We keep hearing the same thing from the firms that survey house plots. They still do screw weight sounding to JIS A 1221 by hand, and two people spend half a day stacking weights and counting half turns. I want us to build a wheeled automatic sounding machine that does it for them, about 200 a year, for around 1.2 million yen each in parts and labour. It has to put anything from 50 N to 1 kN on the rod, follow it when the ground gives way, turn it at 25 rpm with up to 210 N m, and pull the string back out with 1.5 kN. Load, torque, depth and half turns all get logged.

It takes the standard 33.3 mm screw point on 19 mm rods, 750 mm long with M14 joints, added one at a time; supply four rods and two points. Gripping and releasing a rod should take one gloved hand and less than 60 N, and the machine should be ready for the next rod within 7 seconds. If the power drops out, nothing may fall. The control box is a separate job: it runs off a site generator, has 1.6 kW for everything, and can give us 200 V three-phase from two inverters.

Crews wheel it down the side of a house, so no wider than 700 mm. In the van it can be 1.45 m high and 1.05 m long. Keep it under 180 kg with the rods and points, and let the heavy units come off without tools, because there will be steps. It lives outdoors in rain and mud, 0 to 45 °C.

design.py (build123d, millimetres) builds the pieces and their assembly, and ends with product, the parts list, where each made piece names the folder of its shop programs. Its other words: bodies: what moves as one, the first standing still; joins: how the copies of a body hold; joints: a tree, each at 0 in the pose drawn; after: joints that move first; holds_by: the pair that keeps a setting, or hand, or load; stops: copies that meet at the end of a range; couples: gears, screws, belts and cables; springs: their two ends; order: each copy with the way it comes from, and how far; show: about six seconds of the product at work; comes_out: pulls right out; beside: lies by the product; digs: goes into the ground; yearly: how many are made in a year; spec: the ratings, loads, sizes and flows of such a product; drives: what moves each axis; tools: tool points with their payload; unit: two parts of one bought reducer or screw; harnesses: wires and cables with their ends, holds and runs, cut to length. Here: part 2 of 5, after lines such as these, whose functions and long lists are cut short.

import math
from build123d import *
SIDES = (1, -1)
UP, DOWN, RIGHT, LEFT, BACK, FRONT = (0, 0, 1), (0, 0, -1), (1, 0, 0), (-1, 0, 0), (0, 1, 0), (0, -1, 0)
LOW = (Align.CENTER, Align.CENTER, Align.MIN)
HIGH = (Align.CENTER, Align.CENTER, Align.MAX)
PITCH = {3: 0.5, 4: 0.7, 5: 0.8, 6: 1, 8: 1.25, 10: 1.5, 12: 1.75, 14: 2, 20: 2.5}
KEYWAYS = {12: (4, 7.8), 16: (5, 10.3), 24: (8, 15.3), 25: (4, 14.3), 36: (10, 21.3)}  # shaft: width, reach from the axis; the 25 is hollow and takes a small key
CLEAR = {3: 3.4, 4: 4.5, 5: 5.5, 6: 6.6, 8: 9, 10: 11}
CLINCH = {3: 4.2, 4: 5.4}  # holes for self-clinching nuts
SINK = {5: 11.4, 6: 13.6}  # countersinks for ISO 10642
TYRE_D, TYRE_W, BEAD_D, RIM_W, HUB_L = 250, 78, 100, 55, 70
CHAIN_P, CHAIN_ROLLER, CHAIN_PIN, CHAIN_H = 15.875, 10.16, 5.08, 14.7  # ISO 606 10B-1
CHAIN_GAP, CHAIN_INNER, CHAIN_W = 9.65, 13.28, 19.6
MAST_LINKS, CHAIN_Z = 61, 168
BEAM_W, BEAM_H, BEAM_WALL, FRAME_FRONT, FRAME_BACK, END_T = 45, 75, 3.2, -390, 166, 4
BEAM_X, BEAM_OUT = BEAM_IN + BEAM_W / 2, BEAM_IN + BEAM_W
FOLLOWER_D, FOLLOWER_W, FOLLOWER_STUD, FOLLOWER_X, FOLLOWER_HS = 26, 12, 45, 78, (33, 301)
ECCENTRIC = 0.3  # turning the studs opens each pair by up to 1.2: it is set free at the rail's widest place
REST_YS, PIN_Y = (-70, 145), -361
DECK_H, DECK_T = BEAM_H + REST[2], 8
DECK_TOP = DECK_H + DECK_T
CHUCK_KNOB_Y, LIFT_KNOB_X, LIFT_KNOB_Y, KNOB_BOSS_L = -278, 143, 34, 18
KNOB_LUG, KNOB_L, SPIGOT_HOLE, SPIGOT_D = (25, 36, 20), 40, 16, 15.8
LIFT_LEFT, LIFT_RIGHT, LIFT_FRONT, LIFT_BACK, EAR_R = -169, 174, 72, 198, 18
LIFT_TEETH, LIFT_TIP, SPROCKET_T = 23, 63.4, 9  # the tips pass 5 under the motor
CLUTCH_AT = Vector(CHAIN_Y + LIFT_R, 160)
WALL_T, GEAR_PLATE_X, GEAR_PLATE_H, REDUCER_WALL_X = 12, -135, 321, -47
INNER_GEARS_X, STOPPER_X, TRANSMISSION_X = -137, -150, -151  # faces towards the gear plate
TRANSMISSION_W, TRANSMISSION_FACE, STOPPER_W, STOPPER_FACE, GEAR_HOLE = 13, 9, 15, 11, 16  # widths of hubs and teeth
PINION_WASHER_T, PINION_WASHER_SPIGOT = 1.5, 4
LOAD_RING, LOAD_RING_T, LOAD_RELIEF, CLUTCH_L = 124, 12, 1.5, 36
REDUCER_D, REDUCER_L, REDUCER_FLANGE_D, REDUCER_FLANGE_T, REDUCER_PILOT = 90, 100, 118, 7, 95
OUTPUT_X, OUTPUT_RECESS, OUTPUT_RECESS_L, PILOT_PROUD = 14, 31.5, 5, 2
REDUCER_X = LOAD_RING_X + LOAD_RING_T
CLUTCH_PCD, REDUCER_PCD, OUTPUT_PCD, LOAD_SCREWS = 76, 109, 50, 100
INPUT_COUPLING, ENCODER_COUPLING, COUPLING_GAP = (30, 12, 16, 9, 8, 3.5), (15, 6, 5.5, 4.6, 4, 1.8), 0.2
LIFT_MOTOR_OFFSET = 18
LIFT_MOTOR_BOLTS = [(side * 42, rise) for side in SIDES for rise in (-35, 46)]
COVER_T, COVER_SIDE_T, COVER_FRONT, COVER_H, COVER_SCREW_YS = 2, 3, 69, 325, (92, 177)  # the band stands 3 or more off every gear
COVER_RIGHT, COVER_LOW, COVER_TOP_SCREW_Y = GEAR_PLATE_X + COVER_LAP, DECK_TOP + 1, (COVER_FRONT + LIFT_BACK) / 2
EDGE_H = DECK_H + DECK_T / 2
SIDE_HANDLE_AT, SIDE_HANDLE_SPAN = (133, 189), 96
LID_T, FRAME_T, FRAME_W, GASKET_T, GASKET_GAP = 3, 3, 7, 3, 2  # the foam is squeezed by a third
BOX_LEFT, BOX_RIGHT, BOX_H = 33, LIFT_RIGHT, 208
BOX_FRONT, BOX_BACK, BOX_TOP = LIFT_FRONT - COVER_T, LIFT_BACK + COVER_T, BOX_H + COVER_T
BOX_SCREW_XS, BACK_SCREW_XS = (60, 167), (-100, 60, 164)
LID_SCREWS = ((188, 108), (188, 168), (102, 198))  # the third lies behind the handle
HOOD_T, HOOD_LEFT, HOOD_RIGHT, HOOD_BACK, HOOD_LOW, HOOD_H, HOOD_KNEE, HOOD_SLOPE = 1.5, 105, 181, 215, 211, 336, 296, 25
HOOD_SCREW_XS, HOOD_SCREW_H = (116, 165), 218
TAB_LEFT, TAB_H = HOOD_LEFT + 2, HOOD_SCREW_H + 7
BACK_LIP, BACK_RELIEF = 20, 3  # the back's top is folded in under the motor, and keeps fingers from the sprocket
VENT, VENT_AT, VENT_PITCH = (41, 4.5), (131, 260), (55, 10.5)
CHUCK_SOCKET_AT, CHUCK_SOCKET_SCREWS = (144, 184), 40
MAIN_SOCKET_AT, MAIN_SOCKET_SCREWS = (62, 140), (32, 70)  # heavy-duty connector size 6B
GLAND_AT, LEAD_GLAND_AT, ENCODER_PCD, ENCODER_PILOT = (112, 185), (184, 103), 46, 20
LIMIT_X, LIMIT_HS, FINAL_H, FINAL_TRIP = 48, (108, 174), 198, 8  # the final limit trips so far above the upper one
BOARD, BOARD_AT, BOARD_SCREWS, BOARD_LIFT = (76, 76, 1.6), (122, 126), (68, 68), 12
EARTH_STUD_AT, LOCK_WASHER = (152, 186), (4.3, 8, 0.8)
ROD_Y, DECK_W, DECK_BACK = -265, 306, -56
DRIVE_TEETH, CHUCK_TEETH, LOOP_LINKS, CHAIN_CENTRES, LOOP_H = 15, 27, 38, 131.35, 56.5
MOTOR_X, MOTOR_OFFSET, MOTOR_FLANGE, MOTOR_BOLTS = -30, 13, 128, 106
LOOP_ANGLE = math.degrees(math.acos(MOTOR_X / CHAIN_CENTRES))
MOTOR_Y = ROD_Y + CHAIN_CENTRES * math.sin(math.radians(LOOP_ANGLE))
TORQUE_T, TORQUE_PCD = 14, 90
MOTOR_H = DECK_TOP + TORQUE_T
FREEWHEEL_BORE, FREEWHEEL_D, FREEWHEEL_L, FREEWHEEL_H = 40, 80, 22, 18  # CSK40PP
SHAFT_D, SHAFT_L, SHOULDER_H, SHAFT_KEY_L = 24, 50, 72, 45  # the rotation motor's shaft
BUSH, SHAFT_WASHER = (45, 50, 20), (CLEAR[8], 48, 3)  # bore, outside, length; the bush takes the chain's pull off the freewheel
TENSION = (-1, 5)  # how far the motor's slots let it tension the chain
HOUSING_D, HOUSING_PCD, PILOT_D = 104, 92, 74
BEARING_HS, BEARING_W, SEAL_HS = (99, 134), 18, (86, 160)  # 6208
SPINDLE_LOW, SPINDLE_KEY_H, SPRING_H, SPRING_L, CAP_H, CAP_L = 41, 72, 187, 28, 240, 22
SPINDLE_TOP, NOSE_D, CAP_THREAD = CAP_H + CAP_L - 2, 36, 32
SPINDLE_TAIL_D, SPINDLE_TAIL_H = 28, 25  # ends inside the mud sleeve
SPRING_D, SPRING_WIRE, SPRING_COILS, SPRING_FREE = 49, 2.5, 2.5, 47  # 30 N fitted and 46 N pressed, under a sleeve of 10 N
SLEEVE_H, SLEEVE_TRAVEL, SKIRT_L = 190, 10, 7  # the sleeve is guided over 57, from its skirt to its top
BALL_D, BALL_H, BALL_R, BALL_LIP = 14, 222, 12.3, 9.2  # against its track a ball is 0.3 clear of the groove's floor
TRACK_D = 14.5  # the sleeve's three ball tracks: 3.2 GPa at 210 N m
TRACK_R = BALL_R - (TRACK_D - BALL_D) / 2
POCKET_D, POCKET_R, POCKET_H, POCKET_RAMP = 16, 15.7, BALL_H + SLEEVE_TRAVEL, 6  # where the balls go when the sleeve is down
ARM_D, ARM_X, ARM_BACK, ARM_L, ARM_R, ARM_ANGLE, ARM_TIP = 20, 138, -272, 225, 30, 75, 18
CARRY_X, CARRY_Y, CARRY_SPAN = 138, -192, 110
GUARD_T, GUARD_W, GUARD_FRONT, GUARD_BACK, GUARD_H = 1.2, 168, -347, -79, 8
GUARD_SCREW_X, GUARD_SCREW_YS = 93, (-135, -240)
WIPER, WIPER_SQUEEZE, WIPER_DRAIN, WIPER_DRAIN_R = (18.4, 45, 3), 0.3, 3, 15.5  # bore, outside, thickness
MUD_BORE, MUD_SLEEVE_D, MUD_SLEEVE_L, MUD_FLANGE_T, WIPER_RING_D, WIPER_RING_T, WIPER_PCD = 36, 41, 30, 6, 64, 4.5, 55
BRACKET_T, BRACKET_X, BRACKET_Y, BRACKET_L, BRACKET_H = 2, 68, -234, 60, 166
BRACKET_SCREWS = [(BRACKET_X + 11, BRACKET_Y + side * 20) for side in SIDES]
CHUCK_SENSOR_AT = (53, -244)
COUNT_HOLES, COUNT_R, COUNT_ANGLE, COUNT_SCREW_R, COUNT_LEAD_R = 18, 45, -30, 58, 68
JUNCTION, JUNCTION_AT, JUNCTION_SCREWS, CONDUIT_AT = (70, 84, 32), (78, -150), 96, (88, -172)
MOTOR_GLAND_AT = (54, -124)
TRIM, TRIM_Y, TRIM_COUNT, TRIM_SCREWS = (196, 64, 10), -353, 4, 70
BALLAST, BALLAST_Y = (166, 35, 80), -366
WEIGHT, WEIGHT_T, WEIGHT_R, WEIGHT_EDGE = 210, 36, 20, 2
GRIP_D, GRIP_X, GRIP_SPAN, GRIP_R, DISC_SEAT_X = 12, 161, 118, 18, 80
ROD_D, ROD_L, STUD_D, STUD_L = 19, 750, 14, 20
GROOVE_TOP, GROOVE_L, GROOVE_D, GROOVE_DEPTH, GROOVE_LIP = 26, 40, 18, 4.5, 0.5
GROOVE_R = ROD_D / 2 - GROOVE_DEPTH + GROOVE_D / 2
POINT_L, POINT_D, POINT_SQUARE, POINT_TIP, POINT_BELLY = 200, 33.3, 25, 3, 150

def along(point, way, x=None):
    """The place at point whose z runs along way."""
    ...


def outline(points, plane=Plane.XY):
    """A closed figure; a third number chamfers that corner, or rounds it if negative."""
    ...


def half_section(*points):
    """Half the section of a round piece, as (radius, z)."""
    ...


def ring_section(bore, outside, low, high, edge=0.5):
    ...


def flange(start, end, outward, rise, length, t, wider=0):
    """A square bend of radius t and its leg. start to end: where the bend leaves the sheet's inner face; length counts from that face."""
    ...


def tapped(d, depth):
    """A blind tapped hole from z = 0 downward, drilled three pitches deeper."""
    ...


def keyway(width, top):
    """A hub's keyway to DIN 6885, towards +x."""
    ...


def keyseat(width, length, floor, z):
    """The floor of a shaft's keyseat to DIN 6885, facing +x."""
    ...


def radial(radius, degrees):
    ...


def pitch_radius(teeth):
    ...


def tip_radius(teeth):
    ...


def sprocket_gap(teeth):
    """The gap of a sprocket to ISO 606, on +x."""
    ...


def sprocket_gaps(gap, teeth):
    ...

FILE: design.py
def make_box_wall():
    """Front and left of the connection box, with a tab for the hood."""
    t = COVER_T
    inside, front = BOX_LEFT + t, LIFT_FRONT + t
    start, ear = inside + t, (LIFT_KNOB_X - EAR_R - 1, LIFT_KNOB_X + EAR_R + 1)
    with BuildPart() as wall:
        with BuildSketch(Plane.YZ.offset(BOX_LEFT)):
            add(outline([(front, DECK_TOP), (LIFT_BACK, DECK_TOP), (LIFT_BACK, BOX_H), (front, BOX_H)]))
            with Locations(LEAD_GLAND_AT):
                Circle(8.2, mode=Mode.SUBTRACT)
            with Locations(CLUTCH_AT):
                Circle(ENCODER_PILOT / 2 + 0.2, mode=Mode.SUBTRACT)
                with GridLocations(ENCODER_PCD, 0, 2, 1):
                    Circle(CLINCH[3] / 2, mode=Mode.SUBTRACT)
        extrude(amount=t)
        add(flange((inside, front, DECK_TOP), (inside, front, BOX_H), FRONT, RIGHT, 2 * t, t))
        with BuildSketch(Plane.XZ.offset(-LIFT_FRONT)):
            add(outline([(start, DECK_TOP), (start + 6, DECK_TOP), (start + 6, DECK_H), (ear[0], DECK_H), (ear[0], DECK_TOP), (ear[1], DECK_TOP),
                         (ear[1], DECK_H), (BOX_RIGHT, DECK_H), (BOX_RIGHT, TAB_H, -3), (TAB_LEFT, TAB_H, -3), (TAB_LEFT, BOX_H), (start, BOX_H)]))
            with Locations(CHUCK_SOCKET_AT):
                Circle(18, mode=Mode.SUBTRACT)
                with GridLocations(CHUCK_SOCKET_SCREWS, CHUCK_SOCKET_SCREWS, 2, 2):
                    Circle(CLINCH[4] / 2, mode=Mode.SUBTRACT)
            with Locations(*[(LIMIT_X, h) for h in (*LIMIT_HS, FINAL_H)]):
                Circle(6.2, mode=Mode.SUBTRACT)
            with Locations(*[(x, EDGE_H) for x in BOX_SCREW_XS]):
                Circle(CLEAR[4] / 2, mode=Mode.SUBTRACT)
            with Locations(*[(x, HOOD_SCREW_H) for x in HOOD_SCREW_XS]):
                Circle(CLINCH[4] / 2, mode=Mode.SUBTRACT)
        extrude(amount=t)
    return wall.part


def make_box_back():
    """Shuts the connection box, and guards clutch and sprocket from behind."""
    fold, lip_end = TAB_H - 2 * COVER_T, TAB_LEFT - BACK_RELIEF
    with BuildPart() as back:
        with BuildSketch(Plane.XZ.offset(-BOX_BACK)):
            add(outline([(COVER_RIGHT + 1, DECK_H), (BOX_RIGHT, DECK_H), (BOX_RIGHT, TAB_H, -3), (TAB_LEFT, TAB_H, -3), (TAB_LEFT, fold),
                         (REDUCER_WALL_X, fold), (REDUCER_WALL_X, BOX_H, -2), (COVER_RIGHT + 1, BOX_H, -4)]))
            with Locations((lip_end + BACK_RELIEF / 2, fold)):
                SlotOverall(2 * BACK_RELIEF, BACK_RELIEF, rotation=90, mode=Mode.SUBTRACT)
            with Locations(MAIN_SOCKET_AT):
                RectangleRounded(36, 52, 2, mode=Mode.SUBTRACT)
                with GridLocations(*MAIN_SOCKET_SCREWS, 2, 2):
                    Circle(CLINCH[4] / 2, mode=Mode.SUBTRACT)
            with Locations(GLAND_AT):
                Circle(8.2, mode=Mode.SUBTRACT)
            with Locations(EARTH_STUD_AT):
                Circle(2, mode=Mode.SUBTRACT)
            with Locations(*[(x, EDGE_H) for x in BACK_SCREW_XS]):
                Circle(CLEAR[4] / 2, mode=Mode.SUBTRACT)
            with Locations((sum(HOOD_SCREW_XS) / 2, HOOD_SCREW_H)):
                Circle(CLINCH[4] / 2, mode=Mode.SUBTRACT)
        extrude(amount=COVER_T)
        add(flange((REDUCER_WALL_X, LIFT_BACK, fold), (lip_end, LIFT_BACK, fold), UP, FRONT, BACK_LIP, COVER_T))
    return back.part


def make_box_roof():
    """Its seam under the back's lip is welded from inside."""
    with BuildPart() as roof:
        extrude(outline([(BOX_LEFT, BOX_FRONT, -2 * COVER_T), (TAB_LEFT, BOX_FRONT), (TAB_LEFT, LIFT_FRONT), (BOX_RIGHT, LIFT_FRONT), (BOX_RIGHT, LIFT_BACK),
                         (BOX_LEFT, LIFT_BACK)]), COVER_T)
    return roof.part


def box_mouth(inset, hole):
    """The rim of the box's mouth, with ears round the lid's screws."""
    width, height = LIFT_BACK - LIFT_FRONT, BOX_H - DECK_TOP
    with BuildSketch() as rim:
        with Locations((LIFT_FRONT + width / 2, DECK_TOP + height / 2)):
            Rectangle(width - 2 * inset, height - 2 * inset)
            RectangleRounded(width - 2 * FRAME_W, height - 2 * FRAME_W, 3, mode=Mode.SUBTRACT)
        with Locations(*LID_SCREWS):
            Circle(FRAME_W)
            Circle(hole / 2, mode=Mode.SUBTRACT)
    return rim.sketch


def make_box_frame():
    """The gasket's seat; the lid's nuts are pressed in from behind it."""
    with BuildPart() as frame:
        extrude(box_mouth(0, CLINCH[4]), FRAME_T)
    return frame.part


def make_lid_gasket():
    with BuildPart() as gasket:
        extrude(box_mouth(0.4, CLEAR[4]), GASKET_T)
    return gasket.part


def make_box_lid():
    """Its screws draw it hard against the edges of base, walls and roof, which set the gasket's squeeze."""
    with BuildPart() as lid:
        with BuildSketch():
            add(outline([(BOX_FRONT, DECK_H - 2, -2), (BOX_BACK, DECK_H - 2, -2), (BOX_BACK, BOX_TOP, -1), (BOX_FRONT, BOX_TOP, -1)]))
            with Locations(*LID_SCREWS, *[(y, EDGE_H) for y in COVER_SCREW_YS]):
                Circle(CLEAR[4] / 2, mode=Mode.SUBTRACT)
            with Locations(SIDE_HANDLE_AT), GridLocations(SIDE_HANDLE_SPAN, 0, 2, 1):
                Circle(CLEAR[5] / 2, mode=Mode.SUBTRACT)
        extrude(amount=LID_T)
    return lid.part


def make_motor_hood():
    t, depth = HOOD_T, HOOD_RIGHT - HOOD_T - HOOD_LEFT
    front, back, top = LIFT_FRONT - COVER_T + t, HOOD_BACK - t, HOOD_H - 2 * t
    ridge = back - (top - HOOD_KNEE) * math.tan(math.radians(HOOD_SLOPE))
    corners = [(front, HOOD_LOW), (front, top), (ridge, top), (back, HOOD_KNEE), (back, HOOD_LOW)]
    with BuildPart() as hood:
        with BuildSketch():
            add(outline(corners))
            with Locations(VENT_AT), GridLocations(*VENT_PITCH, 2, 4):
                SlotOverall(*VENT, mode=Mode.SUBTRACT)
        extrude(amount=t)
        for start, end, outward, wider in zip(corners, corners[1:], (LEFT, BACK, radial(1, HOOD_SLOPE), RIGHT), (2.2, 1.8, 1, 1)):
            relief = (Vector(end) - Vector(start)).normalized()
            add(flange(Vector(start) + relief, Vector(end) - relief, outward, DOWN, depth, t, wider))
        screws = [along((front, HOOD_SCREW_H, x - HOOD_RIGHT + t), LEFT) for x in HOOD_SCREW_XS]
        with Locations(*screws, along((back, HOOD_SCREW_H, sum(HOOD_SCREW_XS) / 2 - HOOD_RIGHT + t), RIGHT)):
            Cylinder(CLEAR[4] / 2, 3 * t, align=LOW, mode=Mode.SUBTRACT)
    return hood.part


def make_amplifier_board():
    with BuildPart() as board:
        Box(*BOARD, align=LOW)
        with GridLocations(*BOARD_SCREWS, 2, 2):
            Hole(1.6)
    return board.part


# ---------------------------------------------------------------- chuck unit

COUNTER = Pos(0, ROD_Y) * Rot(0, 0, COUNT_ANGLE)
COUNTER_SCREWS = [Pos(COUNT_SCREW_R, side * 5) for side in SIDES]


def make_deck():
    half = DECK_W / 2
    with BuildPart() as deck:
        extrude(outline([(-half, FRAME_FRONT, -4), (half, FRAME_FRONT, -4), (half, DECK_BACK, 26), (-half, DECK_BACK, 26)]), DECK_T)
        with Locations((0, ROD_Y)):
            Hole(PILOT_D / 2 + 0.25)
            with PolarLocations(HOUSING_PCD / 2, 6):
                Hole(CLEAR[6] / 2)
        with BuildSketch():
            with Locations(Vector(MOTOR_X, MOTOR_Y) + radial(sum(TENSION) / 2, LOOP_ANGLE)):
                SlotCenterToCenter(TENSION[1] - TENSION[0], 54, rotation=LOOP_ANGLE)
                with PolarLocations(TORQUE_PCD / 2, 4, rotate=False):
                    SlotCenterToCenter(TENSION[1] - TENSION[0], CLEAR[8], rotation=LOOP_ANGLE)
            with Locations((BEAM_X, PIN_Y)):
                SlotCenterToCenter(2, 10.2)
            with Locations((-BEAM_X, PIN_Y)):
                Circle(5.1)
        extrude(amount=DECK_T, mode=Mode.SUBTRACT)
        with Locations(*[(side * BEAM_X, CHUCK_KNOB_Y) for side in SIDES], COUNTER * Pos(COUNT_LEAD_R, 0)):
            Hole(CLEAR[10] / 2)
        with Locations((0, CARRY_Y)), GridLocations(2 * CARRY_X, CARRY_SPAN, 2, 2):
            Hole(CLEAR[6] / 2)
        with Locations((0, BALLAST_Y)), GridLocations(TRIM_SCREWS, 0, 2, 1):
            Hole(CLEAR[8] / 2)
        with Locations(*BRACKET_SCREWS, *[(side * GUARD_SCREW_X, y) for side in SIDES for y in GUARD_SCREW_YS]):
            Hole(2)
        with Locations(JUNCTION_AT), GridLocations(0, JUNCTION_SCREWS, 1, 2):
            Hole(2)
        with Locations(*[COUNTER * place for place in COUNTER_SCREWS]):
            Hole(1.5)
    return deck.part


def make_weight_arm():
    with BuildPart() as arm:
        with BuildLine(Plane.XZ) as path:
            shank = Line((0, 0), (ARM_L, 0))
            bend = JernArc(shank @ 1, shank % 1, ARM_R, ARM_ANGLE)
            Line(bend @ 1, bend @ 1 + (bend % 1) * ARM_TIP)
        with BuildSketch(Plane.YZ):
            Circle(ARM_D / 2)
        sweep(path=path.line)
        chamfer([face.edge() for face in arm.faces().filter_by(GeomType.PLANE)], 1)
    return arm.part


def make_chuck_knob_boss():
    with BuildPart() as boss:
        revolve(ring_section(CLEAR[10], 26, 0, KNOB_BOSS_L), Axis.Z)
    return boss.part


def make_spindle_housing():
    shoulder, lip, outside = BEARING_HS[1] + BEARING_W - DECK_TOP, SEAL_HS[1] + 8 - DECK_TOP, HOUSING_D / 2
    with BuildPart() as housing:
        revolve(half_section((40, 0, 1), (outside, 0, 0.5), (outside, 67, 2), (44, 67), (44, 84, 6), (29.5, 84, 0.5), (29.5, lip), (32.5, lip),
                             (32.5, shoulder + 4, 1), (36, shoulder + 4), (36, shoulder), (40, shoulder)), Axis.Z)
        with Locations(Rot(180, 0, 0)), PolarLocations(HOUSING_PCD / 2, 6):
            add(tapped(6, 14), mode=Mode.SUBTRACT)
    return housing.part


def make_seal_carrier():
    top, lip = BEARING_HS[0] - DECK_TOP, SEAL_HS[0] - DECK_TOP
    with BuildPart() as ring:
        revolve(half_section((27, 0.5 - DECK_T, 0.5), (PILOT_D / 2, 0.5 - DECK_T, 1), (PILOT_D / 2, 0), (39.95, 0), (39.95, top, 0.5), (36, top), (36, top - 3),
                             (32.5, top - 3, 1), (32.5, lip), (27, lip)), Axis.Z)
    return ring.part


def bearing_spacer(bore, outside):
    with BuildPart() as spacer:
        revolve(ring_section(bore, outside, 0, BEARING_HS[1] - BEARING_HS[0] - BEARING_W), Axis.Z)
    return spacer.part


def make_inner_spacer():
    return bearing_spacer(40.2, 50)


def make_outer_spacer():
    return bearing_spacer(71, 79.85)


def make_chuck_spindle():
    collar, stop = BEARING_HS[1] + BEARING_W, SPRING_H + SPRING_L - SLEEVE_TRAVEL
    lip, seat = BALL_D / 2 - 0.5, BALL_D / 2 + 0.1
    with BuildPart() as spindle:
        revolve(half_section((10, SPINDLE_TAIL_H, 1.5), (SPINDLE_TAIL_D / 2, SPINDLE_TAIL_H, 0.5), (SPINDLE_TAIL_D / 2, SPINDLE_LOW), (17.5, SPINDLE_LOW, 1.2),
                             (17.5, 56), (17.99, 56.5), (17.99, BEARING_HS[0] + 1), (20.005, BEARING_HS[0] + 1, 1), (20.005, collar),
                             (25, collar, 0.5), (25, SPRING_H, 1), (20.7, SPRING_H), (20.7, stop), (NOSE_D / 2, stop),
                             (NOSE_D / 2, CAP_H, 0.5), (CAP_THREAD / 2, CAP_H), (CAP_THREAD / 2, SPINDLE_TOP, 1.2), (10, SPINDLE_TOP, 1.5)), Axis.Z)
        with BuildPart(mode=Mode.PRIVATE) as pocket:  # its lip keeps the ball in when no rod is there
            revolve(outline([(5, 0), (5, lip), (BALL_LIP, lip), (BALL_LIP, seat), (25, seat), (25, 0)]), Axis.X)
        with Locations((0, 0, BALL_H)), PolarLocations(0, 3):
            add(pocket.part, mode=Mode.SUBTRACT)
        extrude(keyseat(10, 32, 13, SPINDLE_KEY_H + 4), 10, mode=Mode.SUBTRACT)
    return spindle.part


def make_chuck_sleeve():
    """Its three tracks hold the balls in and turn it with them; pressed down, its pockets let them out. Ramps of 45 degrees push them back."""
    seat, top = SPRING_H + SPRING_L - SLEEVE_H, CAP_H - SLEEVE_H
    with BuildPart() as sleeve:
        revolve(half_section((25.05, -SKIRT_L, 0.5), (28.5, -SKIRT_L, 0.5), (28.5, 0), (61, 0, 1.5), (61, 7, -3), (35, 7, -1.5), (35, 13), (30, 18), (30, top, 1),
                             (NOSE_D / 2 + 0.05, top, 0.5), (NOSE_D / 2 + 0.05, seat, 0.5), (25.05, seat, 0.4)), Axis.Z)
        with PolarLocations(TRACK_R, 3):
            Hole(TRACK_D / 2)
        with BuildPart(mode=Mode.PRIVATE) as pocket:
            with BuildSketch(Plane.XZ):
                SlotCenterToCenter(top, POCKET_D, rotation=90)
                Rectangle(POCKET_D, 2 * top, align=(Align.MAX, Align.CENTER), mode=Mode.INTERSECT)
            revolve(axis=Axis.Z)
        with Locations((0, 0, POCKET_H - SLEEVE_H + top / 2)), PolarLocations(POCKET_R, 3):
            add(pocket.part, mode=Mode.SUBTRACT)
        with Locations((0, 0, POCKET_H - SLEEVE_H)), PolarLocations(POCKET_R, 3):
            Cylinder(POCKET_D / 2 - 0.01, POCKET_RAMP * math.sqrt(2), rotation=(0, 45, 0), align=HIGH, mode=Mode.SUBTRACT)
    return sleeve.part


def make_chuck_cap():
    """Its rim stops the sleeve and covers the pockets."""
    bore = CAP_THREAD / 2
    with BuildPart() as cap:
        revolve(half_section((bore + 0.4, 0), (29, 0, 0.5), (29, 3, 0.5), (25, 3), (25, 7), (28, 7), (28, CAP_L, 4), (bore, CAP_L), (bore, 5), (bore + 0.4, 5)), Axis.Z)
    return cap.part


def make_chuck_spring():
    with BuildPart() as spring:
        Cylinder(SPRING_D / 2, SPRING_L, align=LOW)
        Hole(SPRING_D / 2 - SPRING_WIRE)
    return spring.part


def make_chuck_sprocket():
    tip, half, top = tip_radius(CHUCK_TEETH), SPROCKET_T / 2, BEARING_HS[0] - LOOP_H
    with BuildPart() as sprocket:
        revolve(half_section((18, -half, 0.5), (tip - 7, -half), (tip, 1.5 - half), (tip, half - 1.5), (tip - 7, half), (54, half), (54, 13.5, 1), (25, 13.5, -2),
                             (25, top, 1.5), (18, top, 0.5)), Axis.Z)
        extrude(sprocket_gaps(sprocket_gap(CHUCK_TEETH), CHUCK_TEETH), SPROCKET_T, mode=Mode.SUBTRACT)
        extrude(keyway(*KEYWAYS[36]), 50, both=True, mode=Mode.SUBTRACT)
        with PolarLocations(COUNT_R, COUNT_HOLES):
            Hole(4.5)
    return sprocket.part


def make_drive_sprocket():
    """Runs on its bush; the cup below holds the freewheel, 0.03 tight, with a dog screw in the outer ring's keyway."""
    tip, half, top, low = tip_radius(DRIVE_TEETH), SPROCKET_T / 2, BUSH[2] / 2, FREEWHEEL_H - LOOP_H
    seat, bush, cup, floor, neck = FREEWHEEL_D / 2 - 0.015, BUSH[1] / 2 - 0.015, FREEWHEEL_D / 2 + 9, low + FREEWHEEL_L, 29
    with BuildPart() as sprocket:
        revolve(half_section((seat, low, 0.8), (cup, low, 1), (cup, floor + 5, 1), (neck, floor + 5), (neck, -half), (tip - 7, -half), (tip, 1.5 - half),
                             (tip, half - 1.5), (tip - 7, half), (neck, half), (neck, top, 0.5), (bush, top, 0.5), (bush, floor + 0.5),
                             (35, floor + 0.5), (35, floor), (seat, floor)), Axis.Z)
        extrude(sprocket_gaps(sprocket_gap(DRIVE_TEETH), DRIVE_TEETH), SPROCKET_T, mode=Mode.SUBTRACT)
        with Locations(along((0, 0, low + FREEWHEEL_L / 2), RIGHT)):
            Cylinder(6, cup + 1, align=LOW, mode=Mode.SUBTRACT)
    return sprocket.part


def freewheel_keyseat():
    """Open at the lower end, and opposite the keyway in the bore."""
    return Rot(0, 0, 180) * keyseat(12, FREEWHEEL_L + 12.5, 15, FREEWHEEL_H + FREEWHEEL_L / 2)


def make_freewheel_sleeve():
    """Keyed on the motor's shaft: the freewheel's seat, the bush's journal, and a collar over the sprocket."""
    low, shoulder, collar = FREEWHEEL_H, FREEWHEEL_H + FREEWHEEL_L, LOOP_H + BUSH[2] / 2 + 0.5
    seat, journal = FREEWHEEL_BORE / 2 + 0.005, BUSH[0] / 2 - 0.025
    with BuildPart() as sleeve:
        revolve(half_section((SHAFT_D / 2, low, 0.5), (seat, low, 0.5), (seat, shoulder), (journal, shoulder, 0.5), (journal, collar), (28, collar, 0.5),
                             (28, SHOULDER_H, 0.5), (SHAFT_D / 2, SHOULDER_H, 0.5)), Axis.Z)
        extrude(keyway(*KEYWAYS[SHAFT_D]), SHOULDER_H, both=True, mode=Mode.SUBTRACT)
        extrude(freewheel_keyseat(), 10, mode=Mode.SUBTRACT)
    return sleeve.part


def make_freewheel_washer():
    return make_washer(*SHAFT_WASHER)


def make_chain_guard():
    t, depth = GUARD_T, DECK_H - GUARD_H
    half, front, back = GUARD_W / 2 - 2 * t, GUARD_FRONT + 2 * t, GUARD_BACK - 2 * t
    with BuildPart() as guard:
        extrude(outline([(-half, front), (half, front), (half, back), (-half, back)]), -t)
        for y, outward in ((front, FRONT), (back, BACK)):
            add(flange((-half, y), (half, y), outward, UP, depth - 10, t))
        for side in SIDES:
            wall = side * (half + 2 * t)
            add(flange((side * half, front), (side * half, back), (side, 0, 0), UP, depth - 5, t))
            with Locations((wall - side * t / 2, sum(GUARD_SCREW_YS) / 2, depth - 2 * t)):
                Box(t, GUARD_SCREW_YS[0] - GUARD_SCREW_YS[1] + 30, 5, align=HIGH)
            add(flange((wall, GUARD_SCREW_YS[0] + 15, depth - 2 * t), (wall, GUARD_SCREW_YS[1] - 15, depth - 2 * t), UP, (side, 0, 0), 18, t))
        with Locations((0, ROD_Y)):
            Hole(MUD_BORE / 2)
            with PolarLocations(WIPER_PCD / 2, 4, 45):
                Hole(CLEAR[4] / 2)
        with Locations(*[(side * GUARD_SCREW_X, y) for side in SIDES for y in GUARD_SCREW_YS]):
            Hole(CLEAR[5] / 2)
    return guard.part


def make_rod_wiper():
    """Strips the soil off a rising rod under the guard; rain from the spindle leaves by its small holes."""
    with BuildPart() as wiper:
        add(make_washer(*WIPER))
        with PolarLocations(WIPER_DRAIN_R, 3):
            Hole(WIPER_DRAIN / 2)
    return wiper.part


def make_wiper_ring():
    """Clamps the wiper under the guard, and comes off from below."""
    bore, seat, outside, floor = MUD_BORE / 2, WIPER[1] / 2 + 0.5, WIPER_RING_D / 2, WIPER[2] - WIPER_SQUEEZE
    with BuildPart() as ring:
        revolve(half_section((seat, 0), (outside, 0, 0.3), (outside, WIPER_RING_T, 0.5), (bore, WIPER_RING_T, 0.5), (bore, floor, 0.5), (seat, floor)), Axis.Z)
        with PolarLocations(WIPER_PCD / 2, 4, 45):
            Hole(CLEAR[4] / 2)
    return ring.part


def make_mud_sleeve():
    """Stands round the spindle's tail, so that what passes the wiper stays out of the chain case."""
    bore, wall, outside = MUD_BORE / 2, MUD_SLEEVE_D / 2, WIPER_RING_D / 2
    with BuildPart() as sleeve:
        revolve(half_section((bore, 0, 0.3), (outside, 0, 0.3), (outside, MUD_FLANGE_T, 0.5), (wall, MUD_FLANGE_T, -1), (wall, MUD_SLEEVE_L, 0.5),
                             (bore, MUD_SLEEVE_L, 0.5)), Axis.Z)
        with PolarLocations(WIPER_PCD / 2, 4, 45):
            Hole(2)
    return sleeve.part


def make_sensor_bracket():
    t, half, top = BRACKET_T, BRACKET_L / 2, BRACKET_H - DECK_TOP
    with BuildPart() as bracket:
        with Locations((-t / 2, 0, top / 2)):
            Box(t, BRACKET_L, top - 4 * t)
        add(flange((0, -half, 2 * t), (0, half, 2 * t), DOWN, RIGHT, 18, t))
        add(flange((-t, -half, top - 2 * t), (-t, half, top - 2 * t), UP, LEFT, 20, t))
        with Locations(*[(x - BRACKET_X, y - BRACKET_Y) for x, y in BRACKET_SCREWS]):
            Hole(CLEAR[4] / 2)
        with Locations((CHUCK_SENSOR_AT[0] - BRACKET_X, CHUCK_SENSOR_AT[1] - BRACKET_Y)):
            Hole(4.2)
    return bracket.part


def make_trim_plate():
    with BuildPart() as plate:
        with BuildSketch():
            RectangleRounded(*TRIM[:2], 5)
            with Locations((0, BALLAST_Y - TRIM_Y)), GridLocations(TRIM_SCREWS, 0, 2, 1):
                Circle(5, mode=Mode.SUBTRACT)
        extrude(amount=TRIM[2])
    return plate.part


def make_ballast_bar():
    with BuildPart() as bar:
        Box(*BALLAST, align=HIGH)
        with GridLocations(TRIM_SCREWS, 0, 2, 1):
            add(tapped(8, 16), mode=Mode.SUBTRACT)
    return bar.part


# ---------------------------------------------------------------- weights, rod and point


def make_square_weight():
    with BuildPart() as weight:
        with BuildSketch():
            RectangleRounded(WEIGHT, WEIGHT, WEIGHT_R)
        extrude(amount=WEIGHT_T / 2, both=True)
        fillet([edge for edge in weight.edges() if abs(edge.center().Z) > WEIGHT_T / 4], WEIGHT_EDGE)
    return weight.part


def make_round_weight():
    seat = GRIP_SPAN / 2 - GRIP_D
    with BuildPart() as weight:
        with BuildSketch():
            Circle(WEIGHT / 2)
            with GridLocations(2 * DISC_SEAT_X + 40, 2 * seat + 40, 2, 2):
                RectangleRounded(40, 40, 3, mode=Mode.SUBTRACT)  # square seats for the handles
        extrude(amount=WEIGHT_T / 2, both=True)
    return weight.part


def bow(d, span, reach, radius):
    """A U of round bar that stands on z = 0, its span along x."""
    with BuildPart() as bar:
        with BuildLine(Plane.XZ) as path:
            FilletPolyline((-span / 2, 0), (-span / 2, reach), (span / 2, reach), (span / 2, 0), radius=radius)
        with BuildSketch():
            with Locations((-span / 2, 0)):
                Circle(d / 2)
        sweep(path=path.line)
    return bar.part


def make_square_weight_handle():
    return bow(GRIP_D, GRIP_SPAN, GRIP_X - WEIGHT / 2, GRIP_R)


def make_round_weight_handle():
    return bow(GRIP_D, GRIP_SPAN, GRIP_X - DISC_SEAT_X, GRIP_R)


def make_rod():
    middle = ROD_L - GROOVE_TOP - GROOVE_L / 2
    with BuildPart() as rod:
        revolve(half_section((0, 0), (ROD_D / 2, 0, 0.2), (ROD_D / 2, ROD_L, 0.2), (STUD_D / 2, ROD_L), (STUD_D / 2, ROD_L + STUD_L, 1.5), (0, ROD_L + STUD_L)), Axis.Z)
        with Locations(Rot(180, 0, 0)):
            add(tapped(STUD_D, STUD_L + 4), mode=Mode.SUBTRACT)
        Cylinder(STUD_D / 2 + 0.1, 4, align=LOW, mode=Mode.SUBTRACT)  # clears the run-out of the next stud's thread
        with BuildPart(mode=Mode.PRIVATE) as groove:
            with BuildSketch(Plane.XZ):
                SlotCenterToCenter(GROOVE_L, GROOVE_D, rotation=90)
                Rectangle(GROOVE_D / 2, 2 * GROOVE_L, align=(Align.MAX, Align.CENTER), mode=Mode.INTERSECT)
            revolve(axis=Axis.Z)
        with Locations((0, 0, middle)), PolarLocations(GROOVE_R, 3, 60):
            add(groove.part, mode=Mode.SUBTRACT)
        skin = rod.faces().sort_by(SortBy.AREA)[-1]
        fillet(skin.inner_wires().edges(), GROOVE_LIP)
    return rod.part


def point_square(z):
    """The side of the point's square section at z above its tip: a slightly full pyramid."""
    return POINT_TIP + (POINT_SQUARE - POINT_TIP) * z * (2 * POINT_L - z) / (POINT_BELLY * (2 * POINT_L - POINT_BELLY))


def point_blank():
    """The round envelope of the point, with its neck and stud."""
    with BuildPart() as blank:
        revolve(half_section((0, 0), (POINT_D / 2, 0), (POINT_D / 2, POINT_L - 28, -60), (ROD_D / 2, POINT_L), (STUD_D / 2, POINT_L),
                             (STUD_D / 2, POINT_L + STUD_L, 1.5), (0, POINT_L + STUD_L)), Axis.Z)
    return blank.part


def make_screw_point():
    """A square pyramid with one right-handed twist."""
    with BuildPart() as point:  # the twist is milled, not forged
        for z in range(0, POINT_L + 1, 5):
            with BuildSketch(Plane.XY.offset(z)):
                Rectangle(point_square(z), point_square(z), rotation=360 * z / POINT_L)
        loft()
        with Locations((0, 0, POINT_L)):
            Cylinder(ROD_D / 2 + 1, STUD_L, align=LOW)
        add(point_blank(), mode=Mode.INTERSECT)
    return point.part


# ---------------------------------------------------------------- standard parts

ACROSS_FLATS = {8: 13, 10: 16, 12: 18, 20: 30}


def hexagon(across, height, z=0):
    """A hexagon with chamfered corners."""
    corner, cut = 0.6 * across, min(0.07 * across, 0.3 * height)
    with BuildPart() as body:
        with BuildSketch(Plane.XY.offset(z)):
            RegularPolygon(across / 2, 6, major_radius=False)
        extrude(amount=height)
        revolve(half_section((0, z), (0.46 * across, z), (corner, z + cut), (corner, z + height - cut), (0.46 * across, z + height), (0, z + height)), Axis.Z,
                mode=Mode.INTERSECT)
    return body.part


def make_cap_screw(d, length):
    head, key = {3: (5.5, 2.5), 4: (7, 3), 5: (8.5, 4), 6: (10, 5), 8: (13, 6), 10: (16, 8)}[d]
    with BuildPart() as screw:
        revolve(half_section((0, -length), (d / 2, -length, 0.1 * d), (d / 2, 0), (head / 2, 0), (head / 2, d, 0.1 * d), (0, d)), Axis.Z)
        with BuildSketch(Plane.XY.offset(d)):
            RegularPolygon(key / 2, 6, major_radius=False)
        extrude(amount=-0.55 * d, mode=Mode.SUBTRACT)
    return screw.part


def make_button_screw(d, length):
    head, high, key = {5: (9.5, 2.75, 3), 8: (14, 4.4, 5)}[d]
    with BuildPart() as screw:
        revolve(half_section((0, -length), (d / 2, -length, 0.1 * d), (d / 2, 0), (head / 2, 0), (head / 2, high, -0.85 * high), (0, high)), Axis.Z)
        with BuildSketch(Plane.XY.offset(high)):
            RegularPolygon(key / 2, 6, major_radius=False)
        extrude(amount=-0.6 * high, mode=Mode.SUBTRACT)
    return screw.part


def make_sunk_screw(d, length):
    """ISO 10642, as it sits in a countersink on z = 0."""
    head = 1.12 * d
    top = head - SINK[d] / 2
    with BuildPart() as screw:
        revolve(half_section((0, top - length), (d / 2, top - length, 0.1 * d), (d / 2, top - head + d / 2), (head, top), (0, top)), Axis.Z)
        with BuildSketch(Plane.XY.offset(top)):
            RegularPolygon(d / 2 - 1, 6, major_radius=False)
        extrude(amount=-0.4 * d, mode=Mode.SUBTRACT)
    return screw.part

def make_earth_stud():
    """Self-clinching, M4 x 12; its head is pressed flush into the sheet and is left out"""
    with BuildPart() as stud:
        revolve(half_section((0, 0), (2, 0), (2, 12, 0.4), (0, 12)), Axis.Z)
    return stud.part


def make_pan_screw(d, length):
    head, high = {3: (5.6, 2.4), 4: (8, 3.1)}[d]
    with BuildPart() as screw:
        revolve(half_section((0, -length), (d / 2, -length, 0.1 * d), (d / 2, 0), (head / 2, 0), (head / 2, high, -0.55 * high), (0, high)), Axis.Z)
        with BuildSketch(Plane.XY.offset(high)):
            Rectangle(0.9 * d, 0.2 * d)
            Rectangle(0.2 * d, 0.9 * d)
        extrude(amount=-0.6 * high, mode=Mode.SUBTRACT)
    return screw.part


def make_hex_bolt(d, length):
    with BuildPart() as bolt:
        add(hexagon(ACROSS_FLATS[d], {8: 5.3, 20: 12.5}[d]))
        revolve(half_section((0, -length), (d / 2, -length, 0.6), (d / 2, 0), (0, 0)), Axis.Z)
    return bolt.part


def make_nut(d, across, height, collar=0):
    with BuildPart() as nut:
        add(hexagon(across, height))
        if collar:
            revolve(half_section((0, height), (0.47 * across, height), (0.47 * across, height + collar, -1.2), (0, height + collar)), Axis.Z)
        Hole(d / 2)
    return nut.part


def make_clinch_nut(d):
    body, high = {3: (6.3, 1.5), 4: (7.9, 2)}[d]
    with BuildPart() as nut:
        revolve(half_section((d / 2, -0.9), (CLINCH[d] / 2, -0.9), (CLINCH[d] / 2, 0), (body / 2, 0), (body / 2, high), (d / 2, high)), Axis.Z)
    return nut.part


def make_washer(bore, outside, thickness):
    with BuildPart() as washer:
        Cylinder(outside / 2, thickness, align=LOW)
        Hole(bore / 2)
    return washer.part


def make_dowel(d, length):
    with BuildPart() as dowel:
        revolve(half_section((0, 0), (d / 2, 0, 0.1 * d), (d / 2, length, 0.1 * d), (0, length)), Axis.Z)
    return dowel.part


def make_key(width, height, length, round_ends=True):
    with BuildPart() as key:
        with BuildSketch():
            (SlotOverall if round_ends else Rectangle)(length, width)
        extrude(amount=height)
        chamfer(key.faces().filter_by(Axis.Z).edges(), 0.3 if width < 10 else 0.5)
    return key.part


def make_dog_screw():
    """M12 x 12 to ISO 4028; its tip lies on z = 0."""
    with BuildPart() as screw:
        revolve(half_section((0, 0), (4.25, 0, 0.3), (4.25, 3.2), (6, 3.2, 1), (6, 12, 1), (0, 12)), Axis.Z)
        with BuildSketch(Plane.XY.offset(12)):
            RegularPolygon(3, 6, major_radius=False)
        extrude(amount=-4.8, mode=Mode.SUBTRACT)
    return screw.part


def make_drain_plug():
    with BuildPart() as plug:
        add(hexagon(14, 6))
        revolve(half_section((0, -DECK_T), (5, -DECK_T, 0.8), (5, 0), (0, 0)), Axis.Z)
        with Locations((0, 0, 3)):
            Cylinder(2.5, DECK_T + 3, align=HIGH, mode=Mode.SUBTRACT)  # ends on the sintered disc
    return plug.part


def make_board_standoff():
    return make_nut(3, 5.5, BOARD_LIFT)


def make_circlip(groove, thickness, back, lug):
    inner = groove / 2
    with BuildPart() as ring:
        with BuildSketch():
            with Locations((0, 0.2 * back)):
                Circle(inner + 0.8 * back)
            Rectangle(3 * lug, inner + lug, align=(Align.CENTER, Align.MAX))
            Circle(inner + lug, mode=Mode.INTERSECT)
            Circle(inner, mode=Mode.SUBTRACT)
            Rectangle(0.8 * lug, inner + 2 * lug, align=(Align.CENTER, Align.MAX), mode=Mode.SUBTRACT)
            with Locations(*[(side * lug, -math.sqrt((inner + lug / 2) ** 2 - lug**2)) for side in SIDES]):
                Circle(0.75, mode=Mode.SUBTRACT)
        extrude(amount=thickness)
    return ring.part


def make_standoff(d, across, length):
    with BuildPart() as standoff:
        Cylinder(0.59 * across, length, align=LOW)
        chamfer(standoff.edges().filter_by(GeomType.CIRCLE), 0.08 * across)
        with BuildSketch():
            RegularPolygon(across / 2, 6, major_radius=False, rotation=30)
        extrude(amount=length, mode=Mode.INTERSECT)
        with Locations((0, 0, length)):
            Cylinder(d / 2, 2 * d, align=HIGH, mode=Mode.SUBTRACT)
        neck, undercut = d / 2 - 0.65 * PITCH[d], -1.5 * PITCH[d]
        revolve(half_section((0, 0), (neck, 0), (neck, undercut), (d / 2, undercut), (d / 2, -2 * d, 0.6 * PITCH[d]), (0, -2 * d)), Axis.Z)
    return standoff.part


def make_inner_ring(bore, outside, width):
    with BuildPart() as ring:
        revolve(ring_section(bore, bore + 0.32 * (outside - bore), 0, width, min(0.04 * bore, 1.1)), Axis.Z)
    return ring.part


def make_outer_ring(bore, outside, width):
    """The outer ring with the balls and their seals."""
    inner, land = bore / 2 + 0.16 * (outside - bore) + 0.03, outside / 2 - 0.14 * (outside - bore)
    with BuildPart() as ring:
        revolve(half_section((inner, 0.4), (land, 0.4), (land, 0), (outside / 2, 0, 0.5), (outside / 2, width, 0.5), (land, width), (land, width - 0.4),
                             (inner, width - 0.4)), Axis.Z)
    return ring.part


def make_shaft_seal():
    with BuildPart() as seal:
        revolve(half_section((26.5, 0), (32.5, 0, 0.6), (32.5, 8, 0.6), (30.5, 8), (30.5, 2.2), (27.5, 2.2), (27.8, 7.5), (26.8, 7.5), (25, 5.8), (26.4, 2.2),
                             (25, 0.8), (25, 0.3)), Axis.Z)
    return seal.part


def make_ball():
    with BuildPart() as ball:
        Sphere(BALL_D / 2)
    return ball.part


def make_spindle_nut():
    with BuildPart() as nut:  # KM7 to DIN 981
        revolve(half_section((17.5, 0), (26, 0, 0.5), (26, 6), (22, 8), (17.5, 8)), Axis.Z)
        with PolarLocations(26, 4):
            Box(4, 5, 20, mode=Mode.SUBTRACT)
    return nut.part


def make_buffer():
    with BuildPart() as buffer:
        Cone(8.4, 10, 4, align=HIGH)
    return buffer.part


def make_bolt_cap():
    with BuildPart() as cap:
        add(hexagon(32.4, 14))
        add(hexagon(ACROSS_FLATS[20], 15.5, -3), mode=Mode.SUBTRACT)
        Hole(2)
    return cap.part


def make_knob_stem():
    with BuildPart() as stem:
        revolve(half_section((0, -KNOB_L), (5, -KNOB_L, 1), (5, 0), (7.5, 0, 0.5), (7.5, 17), (4.02, 17), (4.02, 21), (0, 21)), Axis.Z)  # knurled spigot
    return stem.part


def make_knob_head(d):
    with BuildPart() as head:
        revolve(half_section((0, 21), (4, 21), (4, 17), (d / 2, 17, 0.5), (d / 2, 23, -1.5), (0, 23)), Axis.Z)
        with PolarLocations(d / 2 + 1.7, 8):
            Cylinder(2.5, 70, mode=Mode.SUBTRACT)
    return head.part


def make_bow_handle(d, span, reach, radius, thread):
    with BuildPart() as handle:
        add(bow(d, span, reach, radius))
        with GridLocations(span, 0, 2, 1):
            Cylinder(thread / 2, 14, align=LOW, mode=Mode.SUBTRACT)
    return handle.part


def make_follower_stud():
    with BuildPart() as stud:
        revolve(half_section((0, 0), (5, 0), (5, FOLLOWER_STUD, 1.5), (0, FOLLOWER_STUD)), Axis.Z)
        with BuildPart(mode=Mode.PRIVATE) as head:
            revolve(half_section((0, -13.4), (10.5, -13.4), (10.5, -12.7), (8, -12.7), (8, -0.5), (10.5, -0.5), (10.5, 0), (0, 0)), Axis.Z)
        with Locations((-ECCENTRIC, 0)):
            add(head.part)
        with BuildSketch(Plane.XY.offset(FOLLOWER_STUD)):
            RegularPolygon(2, 6, major_radius=False)
        extrude(amount=-4, mode=Mode.SUBTRACT)
    return stud.part


def make_follower_roller():
    with BuildPart() as roller:
        revolve(ring_section(16.06, FOLLOWER_D, -0.6 - FOLLOWER_W, -0.6, 0.3), Axis.Z)
    return roller.part


# ---------------------------------------------------------------- wheels and chains

WHEEL_BEARING_ZS = (-HUB_L / 2, HUB_L / 2 - 14)


def make_wheel_rim():
    """A bolted pair of pressings on a hub, with the outer rings of its two bearings."""
    bead, half, hub = BEAD_D / 2, RIM_W / 2, HUB_L / 2 - 1
    upper = [(bead, half), (bead + 11, half), (bead + 11, half + 2), (bead - 2, half + 2, -3), (bead - 2, 2, -2), (26, 2, -2), (26, hub), (23.5, hub),
             (23.5, hub + 1, 0.5), (20, hub + 1), (20, hub + 0.5), (14.33, hub + 0.5), (14.33, hub - 13), (22, hub - 13)]
    with BuildPart() as rim:
        revolve(half_section(*upper, *[(r, -z, *rest) for r, z, *rest in reversed(upper)]), Axis.Z)
        with BuildSketch():
            with PolarLocations(37, 4, 45):
                RegularPolygon(6, 6, major_radius=False)
        extrude(amount=8, both=True)
        with PolarLocations(37, 4, 45):
            Cylinder(4, 24)
        with Locations((41, 0, 0)):
            Cylinder(3.5, 30, align=LOW)  # valve
    return rim.part


def make_wheel_inner_rings():
    with BuildPart() as rings:
        Cylinder(12.5, HUB_L - 2)
        for z in WHEEL_BEARING_ZS:
            revolve(ring_section(10, 28.6, z, z + 14), Axis.Z)
        for z in (WHEEL_BEARING_ZS[0] + 14.05, WHEEL_BEARING_ZS[1] - 2.05):
            revolve(ring_section(10, 32, z, z + 2, 0.2), Axis.Z)  # the spacer tube's centring collars
        Hole(10)
    return rings.part


def make_tyre():
    bead, crown, wall, shoulder, blocks = BEAD_D / 2, TYRE_D / 2 - 3, TYRE_W / 2 - 2, 32, 38
    flat = wall - shoulder
    upper = [(bead, RIM_W / 2), (bead + 11.5, RIM_W / 2), (bead + 20, wall, -20), (crown, wall, -shoulder)]
    with BuildPart() as tyre:
        revolve(half_section(*upper, *[(r, -z, *rest) for r, z, *rest in reversed(upper)]), Axis.Z)
        places = []
        for row in range(-5, 6):
            lean = math.copysign(max(abs(row) * 9.5 - flat, 0) / shoulder, row)
            across = max(-flat, min(flat, row * 9.5)) + shoulder * math.sin(lean)
            seat = along((crown - shoulder + shoulder * math.cos(lean), 0, across), (math.cos(lean), 0, math.sin(lean)), BACK)
            places += [Rot(0, 0, (k + row % 2 / 2) * 360 / blocks) * seat for k in range(blocks)]
        with BuildPart(mode=Mode.PRIVATE) as block:
            extrude(outline([(8.2, 0), (0, 7.8), (-8.2, 0), (0, -7.8)], Plane.XY.offset(-1.5)), 4.3)
        with Locations(*places):
            add(block.part)
        revolve(half_section((bead, -16), (bead + 22, -32, -10), (crown - 5, -32, -28), (crown - 5, 32, -28), (bead + 22, 32, -10), (bead, 16)),
                Axis.Z, mode=Mode.SUBTRACT)
    return tyre.part


def roller_chain(pins):
    """Outer and inner links in turn from pin to pin, lying in XY."""
    with BuildSketch() as plate:
        SlotCenterToCenter(CHAIN_P, CHAIN_H)
        with GridLocations(0, CHAIN_P + 11.5, 1, 2):
            Circle(CHAIN_P / 2, mode=Mode.SUBTRACT)
    links = [Location((p + q) / 2, math.degrees(math.atan2(q.Y - p.Y, q.X - p.X))) for p, q in zip(pins, pins[1:])]
    with BuildPart() as chain:
        for places, inner, outer in ((links[::2], CHAIN_INNER / 2 + 0.1, CHAIN_INNER / 2 + 1.7), (links[1::2], CHAIN_GAP / 2, CHAIN_INNER / 2)):
            with BuildSketch(Plane.XY.offset(inner), Plane.XY.offset(-outer)):
                with Locations(*places):
                    add(plate.sketch)
            extrude(amount=outer - inner)
        with Locations(*[pins[k + end] for k in range(1, len(links), 2) for end in (0, 1)]):
            Cylinder(CHAIN_ROLLER / 2, CHAIN_GAP)
        with Locations(*pins[: len(pins) // 2 * 2]):
            Cylinder(CHAIN_PIN / 2, CHAIN_W)
    return chain.part


def make_mast_chain():
    return roller_chain([Vector(0, k * CHAIN_P) for k in range(MAST_LINKS + 1)])


LOOP_LEAN = math.degrees(math.asin((pitch_radius(CHUCK_TEETH) - pitch_radius(DRIVE_TEETH)) / CHAIN_CENTRES))
LOOP_RUN = CHAIN_CENTRES * math.cos(math.radians(LOOP_LEAN)) / CHAIN_P


def make_chuck_chain():
    """Round the chuck's sprocket at the origin and the motor's on +x."""
    large, small, motor = pitch_radius(CHUCK_TEETH), pitch_radius(DRIVE_TEETH), Vector(CHAIN_CENTRES, 0)
    wrap = DRIVE_TEETH * (0.5 - LOOP_LEAN / 180)
    pins = []
    for k in range(LOOP_LINKS):
        if k < LOOP_RUN:
            pins.append(radial(large, 90 - LOOP_LEAN) + radial(k * CHAIN_P, -LOOP_LEAN))
        elif k < LOOP_RUN + wrap:
            pins.append(motor + radial(small, 90 - LOOP_LEAN - (k - LOOP_RUN) * 360 / DRIVE_TEETH))
        elif k < 2 * LOOP_RUN + wrap:
            pins.append(motor + radial(small, LOOP_LEAN - 90) + radial((k - LOOP_RUN - wrap) * CHAIN_P, 180 + LOOP_LEAN))
        else:
            pins.append(radial(large, 90 - LOOP_LEAN + (LOOP_LINKS - k) * 360 / CHUCK_TEETH))
    return roller_chain(pins + pins[:1])


def make_chain_bolt():
    with BuildPart() as bolt:
        extrude(outline([(-7, -12), (7, -12), (7, 7, -6), (-7, 7, -6)], Plane.YZ), 6.5, both=True)
        with Locations((0, 0, -12)):
            Cylinder(4, 46, align=HIGH)
        with Locations(along((0, 0, 0), RIGHT)):
            Hole(2.56)
    return bolt.part


# ---------------------------------------------------------------- drives


def gland(d):
    """The outside of a cable gland with a thread of d."""
    with BuildPart() as body:
        add(hexagon(d + 3, 4))
        revolve(half_section((0, 4), (d / 2 + 1, 4), (d / 2 + 1, 14, -3), (0, 14)), Axis.Z)
    return body.part


def motor_body(low, cowl, top, width):
    """A finned motor along z with its fan cowl."""
    with BuildPart() as body:
        with BuildSketch(Plane.XY.offset(low)):
            RectangleRounded(width - 8, 100, 22)
            with PolarLocations(0, 4), Locations(*[(width / 2, side * y) for side in SIDES for y in (14, 21, 28, 35)]):
                Rectangle(24, 4, mode=Mode.SUBTRACT)
        extrude(amount=cowl - low)
        with BuildSketch(Plane.XY.offset(low + 17)):
            Rectangle(width, 106)
            RectangleRounded(width - 9.6, 98.4, 21.2, mode=Mode.SUBTRACT)
        extrude(amount=1, mode=Mode.SUBTRACT)  # the seam between end shield and frame
        with BuildSketch(Plane.XY.offset(cowl)):
            RectangleRounded(width, 106, 24)
        extrude(amount=top - cowl)
        fillet(body.edges().group_by(Axis.Z)[-1], 13)
        with BuildSketch(Plane.XY.offset(top)):
            with PolarLocations(25, 12):
                SlotOverall(22, 5)
        extrude(amount=-3, mode=Mode.SUBTRACT)
        with Locations(*[along((a * (width / 2 - 27), b * 53, cowl + 11), (0, b, 0)) for a in SIDES for b in SIDES]):
            add(make_pan_screw(3, 3))  # the cowl's screws
    return body.part


def terminal_box():
    """Stands out along +x; its lid parts on a slant."""
    parting = Plane(origin=(30, 0, 3), x_dir=BACK, z_dir=(2, 0, 1))
    with BuildPart() as box:
        Box(56, 78, 80, align=(Align.MIN, Align.CENTER, Align.CENTER))
        fillet(box.edges(), 8)
        Box(24, 50, 50)
        with BuildSketch(parting):
            RectangleRounded(86, 100, 6)
        extrude(amount=3.5, both=True)
        with BuildSketch(parting):
            Rectangle(90, 104)
            RectangleRounded(84, 98, 5, mode=Mode.SUBTRACT)
        extrude(amount=0.5, both=True, mode=Mode.SUBTRACT)
        with Locations(parting.offset(3.5)), Locations((-34, 44.5), (34, -44.5)):
            add(make_pan_screw(4, 4))
    return box.part


def make_rotation_motor():
    with BuildPart() as motor:
        with BuildSketch():
            RectangleRounded(MOTOR_FLANGE, MOTOR_FLANGE, 10)
        extrude(amount=13)
        with BuildSketch():
            with Locations((0, MOTOR_OFFSET / 2)):
                RectangleRounded(122, 128, 46)
        extrude(amount=55)
        fillet(motor.edges().group_by(Axis.Z)[-1], 2)
        with BuildSketch(Plane.XY.offset(44)):
            with Locations((0, MOTOR_OFFSET / 2)):
                Rectangle(130, 136)
                RectangleRounded(120.4, 126.4, 45.2, mode=Mode.SUBTRACT)
        extrude(amount=1, mode=Mode.SUBTRACT)  # the gear case's seam, and its screws
        with Locations((-55.5, MOTOR_OFFSET / 2, 54), (55.5, MOTOR_OFFSET / 2, 54), (-20, -48, 54), (20, -48, 54)):
            add(make_cap_screw(4, 4))
        with Locations((0, 0, 13)), GridLocations(MOTOR_BOLTS, MOTOR_BOLTS, 2, 2):
            Cylinder(9, 60, align=LOW, mode=Mode.SUBTRACT)
            Hole(CLEAR[8] / 2)
        Cylinder(25, 24, align=HIGH)
        with Locations((0, MOTOR_OFFSET)):
            add(motor_body(55, 147, 196, 112))
        with Locations((55, MOTOR_OFFSET, 113)):
            add(terminal_box())
        with Locations(along((MOTOR_GLAND_AT[0] - MOTOR_X, MOTOR_GLAND_AT[1] - MOTOR_Y, 73), DOWN)):
            add(gland(16))
        Cylinder(14.05, 60, mode=Mode.SUBTRACT)
    return motor.part


SHAFT_END, SHAFT_KEY_H = SHOULDER_H - SHAFT_L - MOTOR_H, SHOULDER_H - SHAFT_L / 2


def make_rotation_motor_shaft():
    shoulder = SHOULDER_H - MOTOR_H
    with BuildPart() as shaft:
        revolve(half_section((0, SHAFT_END), (SHAFT_D / 2, SHAFT_END, 1), (SHAFT_D / 2, shoulder), (14, shoulder), (14, 29.95), (0, 29.95)), Axis.Z)
        extrude(keyseat(8, SHAFT_KEY_L, 8, SHAFT_KEY_H - MOTOR_H), 6, mode=Mode.SUBTRACT)
        with Locations(along((0, 0, SHAFT_END), DOWN)):
            add(tapped(8, 18), mode=Mode.SUBTRACT)
    return shaft.part


def make_freewheel_inner():
    with BuildPart() as ring:
        add(make_inner_ring(FREEWHEEL_BORE, FREEWHEEL_D, FREEWHEEL_L))
        extrude(keyway(12, 23.3), FREEWHEEL_L, mode=Mode.SUBTRACT)
    return ring.part


def make_freewheel_outer():
    with BuildPart() as ring:
        add(make_outer_ring(FREEWHEEL_BORE, FREEWHEEL_D, FREEWHEEL_L))
        with Locations((FREEWHEEL_D / 2, 0)):
            Box(6, 10, FREEWHEEL_L, align=LOW, mode=Mode.SUBTRACT)
    return ring.part


def make_coupling_hub(d, bore, length, _, width, height):
    """Its face lies on z = 0, and its tenon runs along y."""
    with BuildPart() as hub:
        Box(d, d, length, align=HIGH)
        Box(width, d, height, align=LOW)
        Cylinder(d / 2, 2 * length, mode=Mode.INTERSECT)
        Hole(bore / 2)
        if bore in KEYWAYS:
            extrude(keyway(*KEYWAYS[bore]), length, both=True, mode=Mode.SUBTRACT)
    return hub.part


def make_coupling_disc(d, bore, _, length, width, height):
    with BuildPart() as disc:
        Cylinder(d / 2, length, align=LOW)
        Box(width, d, height, align=LOW, mode=Mode.SUBTRACT)
        with Locations((0, 0, length)):
            Box(d, width, height, align=HIGH, mode=Mode.SUBTRACT)
    return disc.part


LIFT_SHAFT_SHOULDER = INNER_GEARS_X + 1 - GEAR_PLATE_X - WALL_T
LIFT_SHAFT_END = STOPPER_X - STOPPER_W + PINION_WASHER_SPIGOT + 0.5 - GEAR_PLATE_X - WALL_T


def make_lift_motor():
    with BuildPart() as motor:
        extrude(outline([(-53, -46, -10), (53, -46, -10), (53, 68, -22), (-53, 68, -22)]), 55)
        Cylinder(24.98, 8, align=HIGH)
        with Locations((0, LIFT_MOTOR_OFFSET)):
            add(motor_body(55, 170, 272, 108))
        with Locations((54, LIFT_MOTOR_OFFSET, 115)):
            add(terminal_box())
        with Locations((94, LIFT_MOTOR_OFFSET - 15, 155)):
            add(gland(16))
        with Locations(*[along((x, y, 0), DOWN) for x, y in LIFT_MOTOR_BOLTS]):
            add(tapped(8, 16), mode=Mode.SUBTRACT)
        Cylinder(10.05, 60, mode=Mode.SUBTRACT)
    return motor.part


def make_lift_motor_shaft():
    with BuildPart() as shaft:
        revolve(half_section((0, LIFT_SHAFT_END), (8, LIFT_SHAFT_END, 0.8), (8, LIFT_SHAFT_SHOULDER), (10, LIFT_SHAFT_SHOULDER), (10, 29.95), (0, 29.95)), Axis.Z)
        extrude(keyseat(5, 20, 5, LIFT_SHAFT_SHOULDER - 13), 5, mode=Mode.SUBTRACT)
        with Locations(along((0, 0, LIFT_SHAFT_END), DOWN)):
            add(tapped(5, 12), mode=Mode.SUBTRACT)
    return shaft.part


# The powder clutch, the reducer and the load ring share the sprocket's origin: their z is the product's x.
CLUTCH_X = GEAR_PLATE_X + WALL_T
REDUCER_IN = OUTPUT_X - REDUCER_L
HUB_FACE = REDUCER_IN - 0.5 + INPUT_COUPLING[2]
SUN_FACE = HUB_FACE + INPUT_COUPLING[3] + 2 * COUPLING_GAP
SUN_END, CARRIER_X = REDUCER_IN + 30, OUTPUT_X - 30  # both stages lie between them: their planets are drawn as part of the case
INPUT_KEY, CLUTCH_KEYS = (10, INNER_GEARS_X - 5), ((3.5, TRANSMISSION_X - TRANSMISSION_W / 2), (3.5, REDUCER_IN + 7))  # floor of the seat, x


def make_powder_clutch():
    end = CLUTCH_X + CLUTCH_L
    with BuildPart() as case:
        revolve(half_section((15.05, CLUTCH_X - 6), (24.98, CLUTCH_X - 6, 0.5), (24.98, CLUTCH_X), (50, CLUTCH_X, 1), (50, end, 3), (7.05, end), (7.05, end - 6),
                             (32, end - 6), (32, CLUTCH_X + 6), (15.05, CLUTCH_X + 6)), Axis.Z)
        with Locations((52, 0, CLUTCH_X + 14)):
            Box(18, 16, 12)  # lead outlet
        with Locations(along((0, 0, CLUTCH_X), DOWN, RIGHT)), PolarLocations(CLUTCH_PCD / 2, 4, 45):
            add(tapped(5, 10), mode=Mode.SUBTRACT)
    return case.part


def make_powder_clutch_input():
    """The hollow input shaft with its drum."""
    groove, drum = INNER_GEARS_X - 10, CLUTCH_X + 6.05
    with BuildPart() as hollow:
        revolve(half_section((7.05, groove - 3.5), (12.5, groove - 3.5, 0.5), (12.5, groove - 1.3), (11.95, groove - 1.3), (11.95, groove), (12.5, groove),
                             (12.5, INNER_GEARS_X), (15, INNER_GEARS_X), (15, drum), (31.5, drum), (31.5, drum + 23.9), (26, drum + 23.9), (26, drum + 5),
                             (7.05, drum + 5)), Axis.Z)
        extrude(keyseat(4, 8, *INPUT_KEY), 4, mode=Mode.SUBTRACT)
    return hollow.part


def make_powder_clutch_output():
    """The output shaft, which passes through the input shaft, with its rotor."""
    groove, rotor, end = TRANSMISSION_X - TRANSMISSION_W, CLUTCH_X + 11.1, HUB_FACE - 0.5
    with BuildPart() as shaft:
        revolve(half_section((0, groove - 3), (6, groove - 3, 0.5), (6, groove - 1.1), (5.75, groove - 1.1), (5.75, groove), (6, groove), (6, TRANSMISSION_X),
                             (7, TRANSMISSION_X), (7, rotor), (25.5, rotor), (25.5, rotor + 18.85), (7, rotor + 18.85), (7, REDUCER_IN - 0.5), (6, REDUCER_IN - 0.5),
                             (6, end, 0.5), (0, end)), Axis.Z)
        for seat in CLUTCH_KEYS:
            extrude(keyseat(4, 12, *seat), 4, mode=Mode.SUBTRACT)
    return shaft.part


def make_reducer():
    body, pilot, rim, face = REDUCER_D / 2, REDUCER_PILOT / 2 - 0.02, REDUCER_FLANGE_D / 2, REDUCER_X + REDUCER_FLANGE_T
    with BuildPart() as case:
        revolve(half_section((17.05, REDUCER_IN), (body, REDUCER_IN, 2), (body, REDUCER_X - 10), (pilot, REDUCER_X - 10, 0.5), (pilot, REDUCER_X), (rim, REDUCER_X, 0.5),
                             (rim, face, 0.5), (body, face), (body, face + 9), (body - 0.5, face + 9), (body - 0.5, OUTPUT_X - 6, 1), (31.55, OUTPUT_X - 6),
                             (31.55, OUTPUT_X - 10), (34.05, OUTPUT_X - 10), (34.05, CARRIER_X), (7.05, CARRIER_X), (7.05, SUN_END), (17.05, SUN_END)), Axis.Z)
        with PolarLocations(REDUCER_PCD / 2, 8, 22.5):
            Hole(CLEAR[5] / 2)
    return case.part


def make_reducer_input():
    """Its tenon is the driven side of the coupling."""
    d, *_, width, height = INPUT_COUPLING
    with BuildPart() as sun:
        with Locations((0, 0, SUN_FACE)):
            Cylinder(17, SUN_END - 0.05 - SUN_FACE, align=LOW)
            Cylinder(7, CARRIER_X - 0.1 - SUN_FACE, align=LOW)
            Box(d, width, height, align=HIGH)
    return sun.part
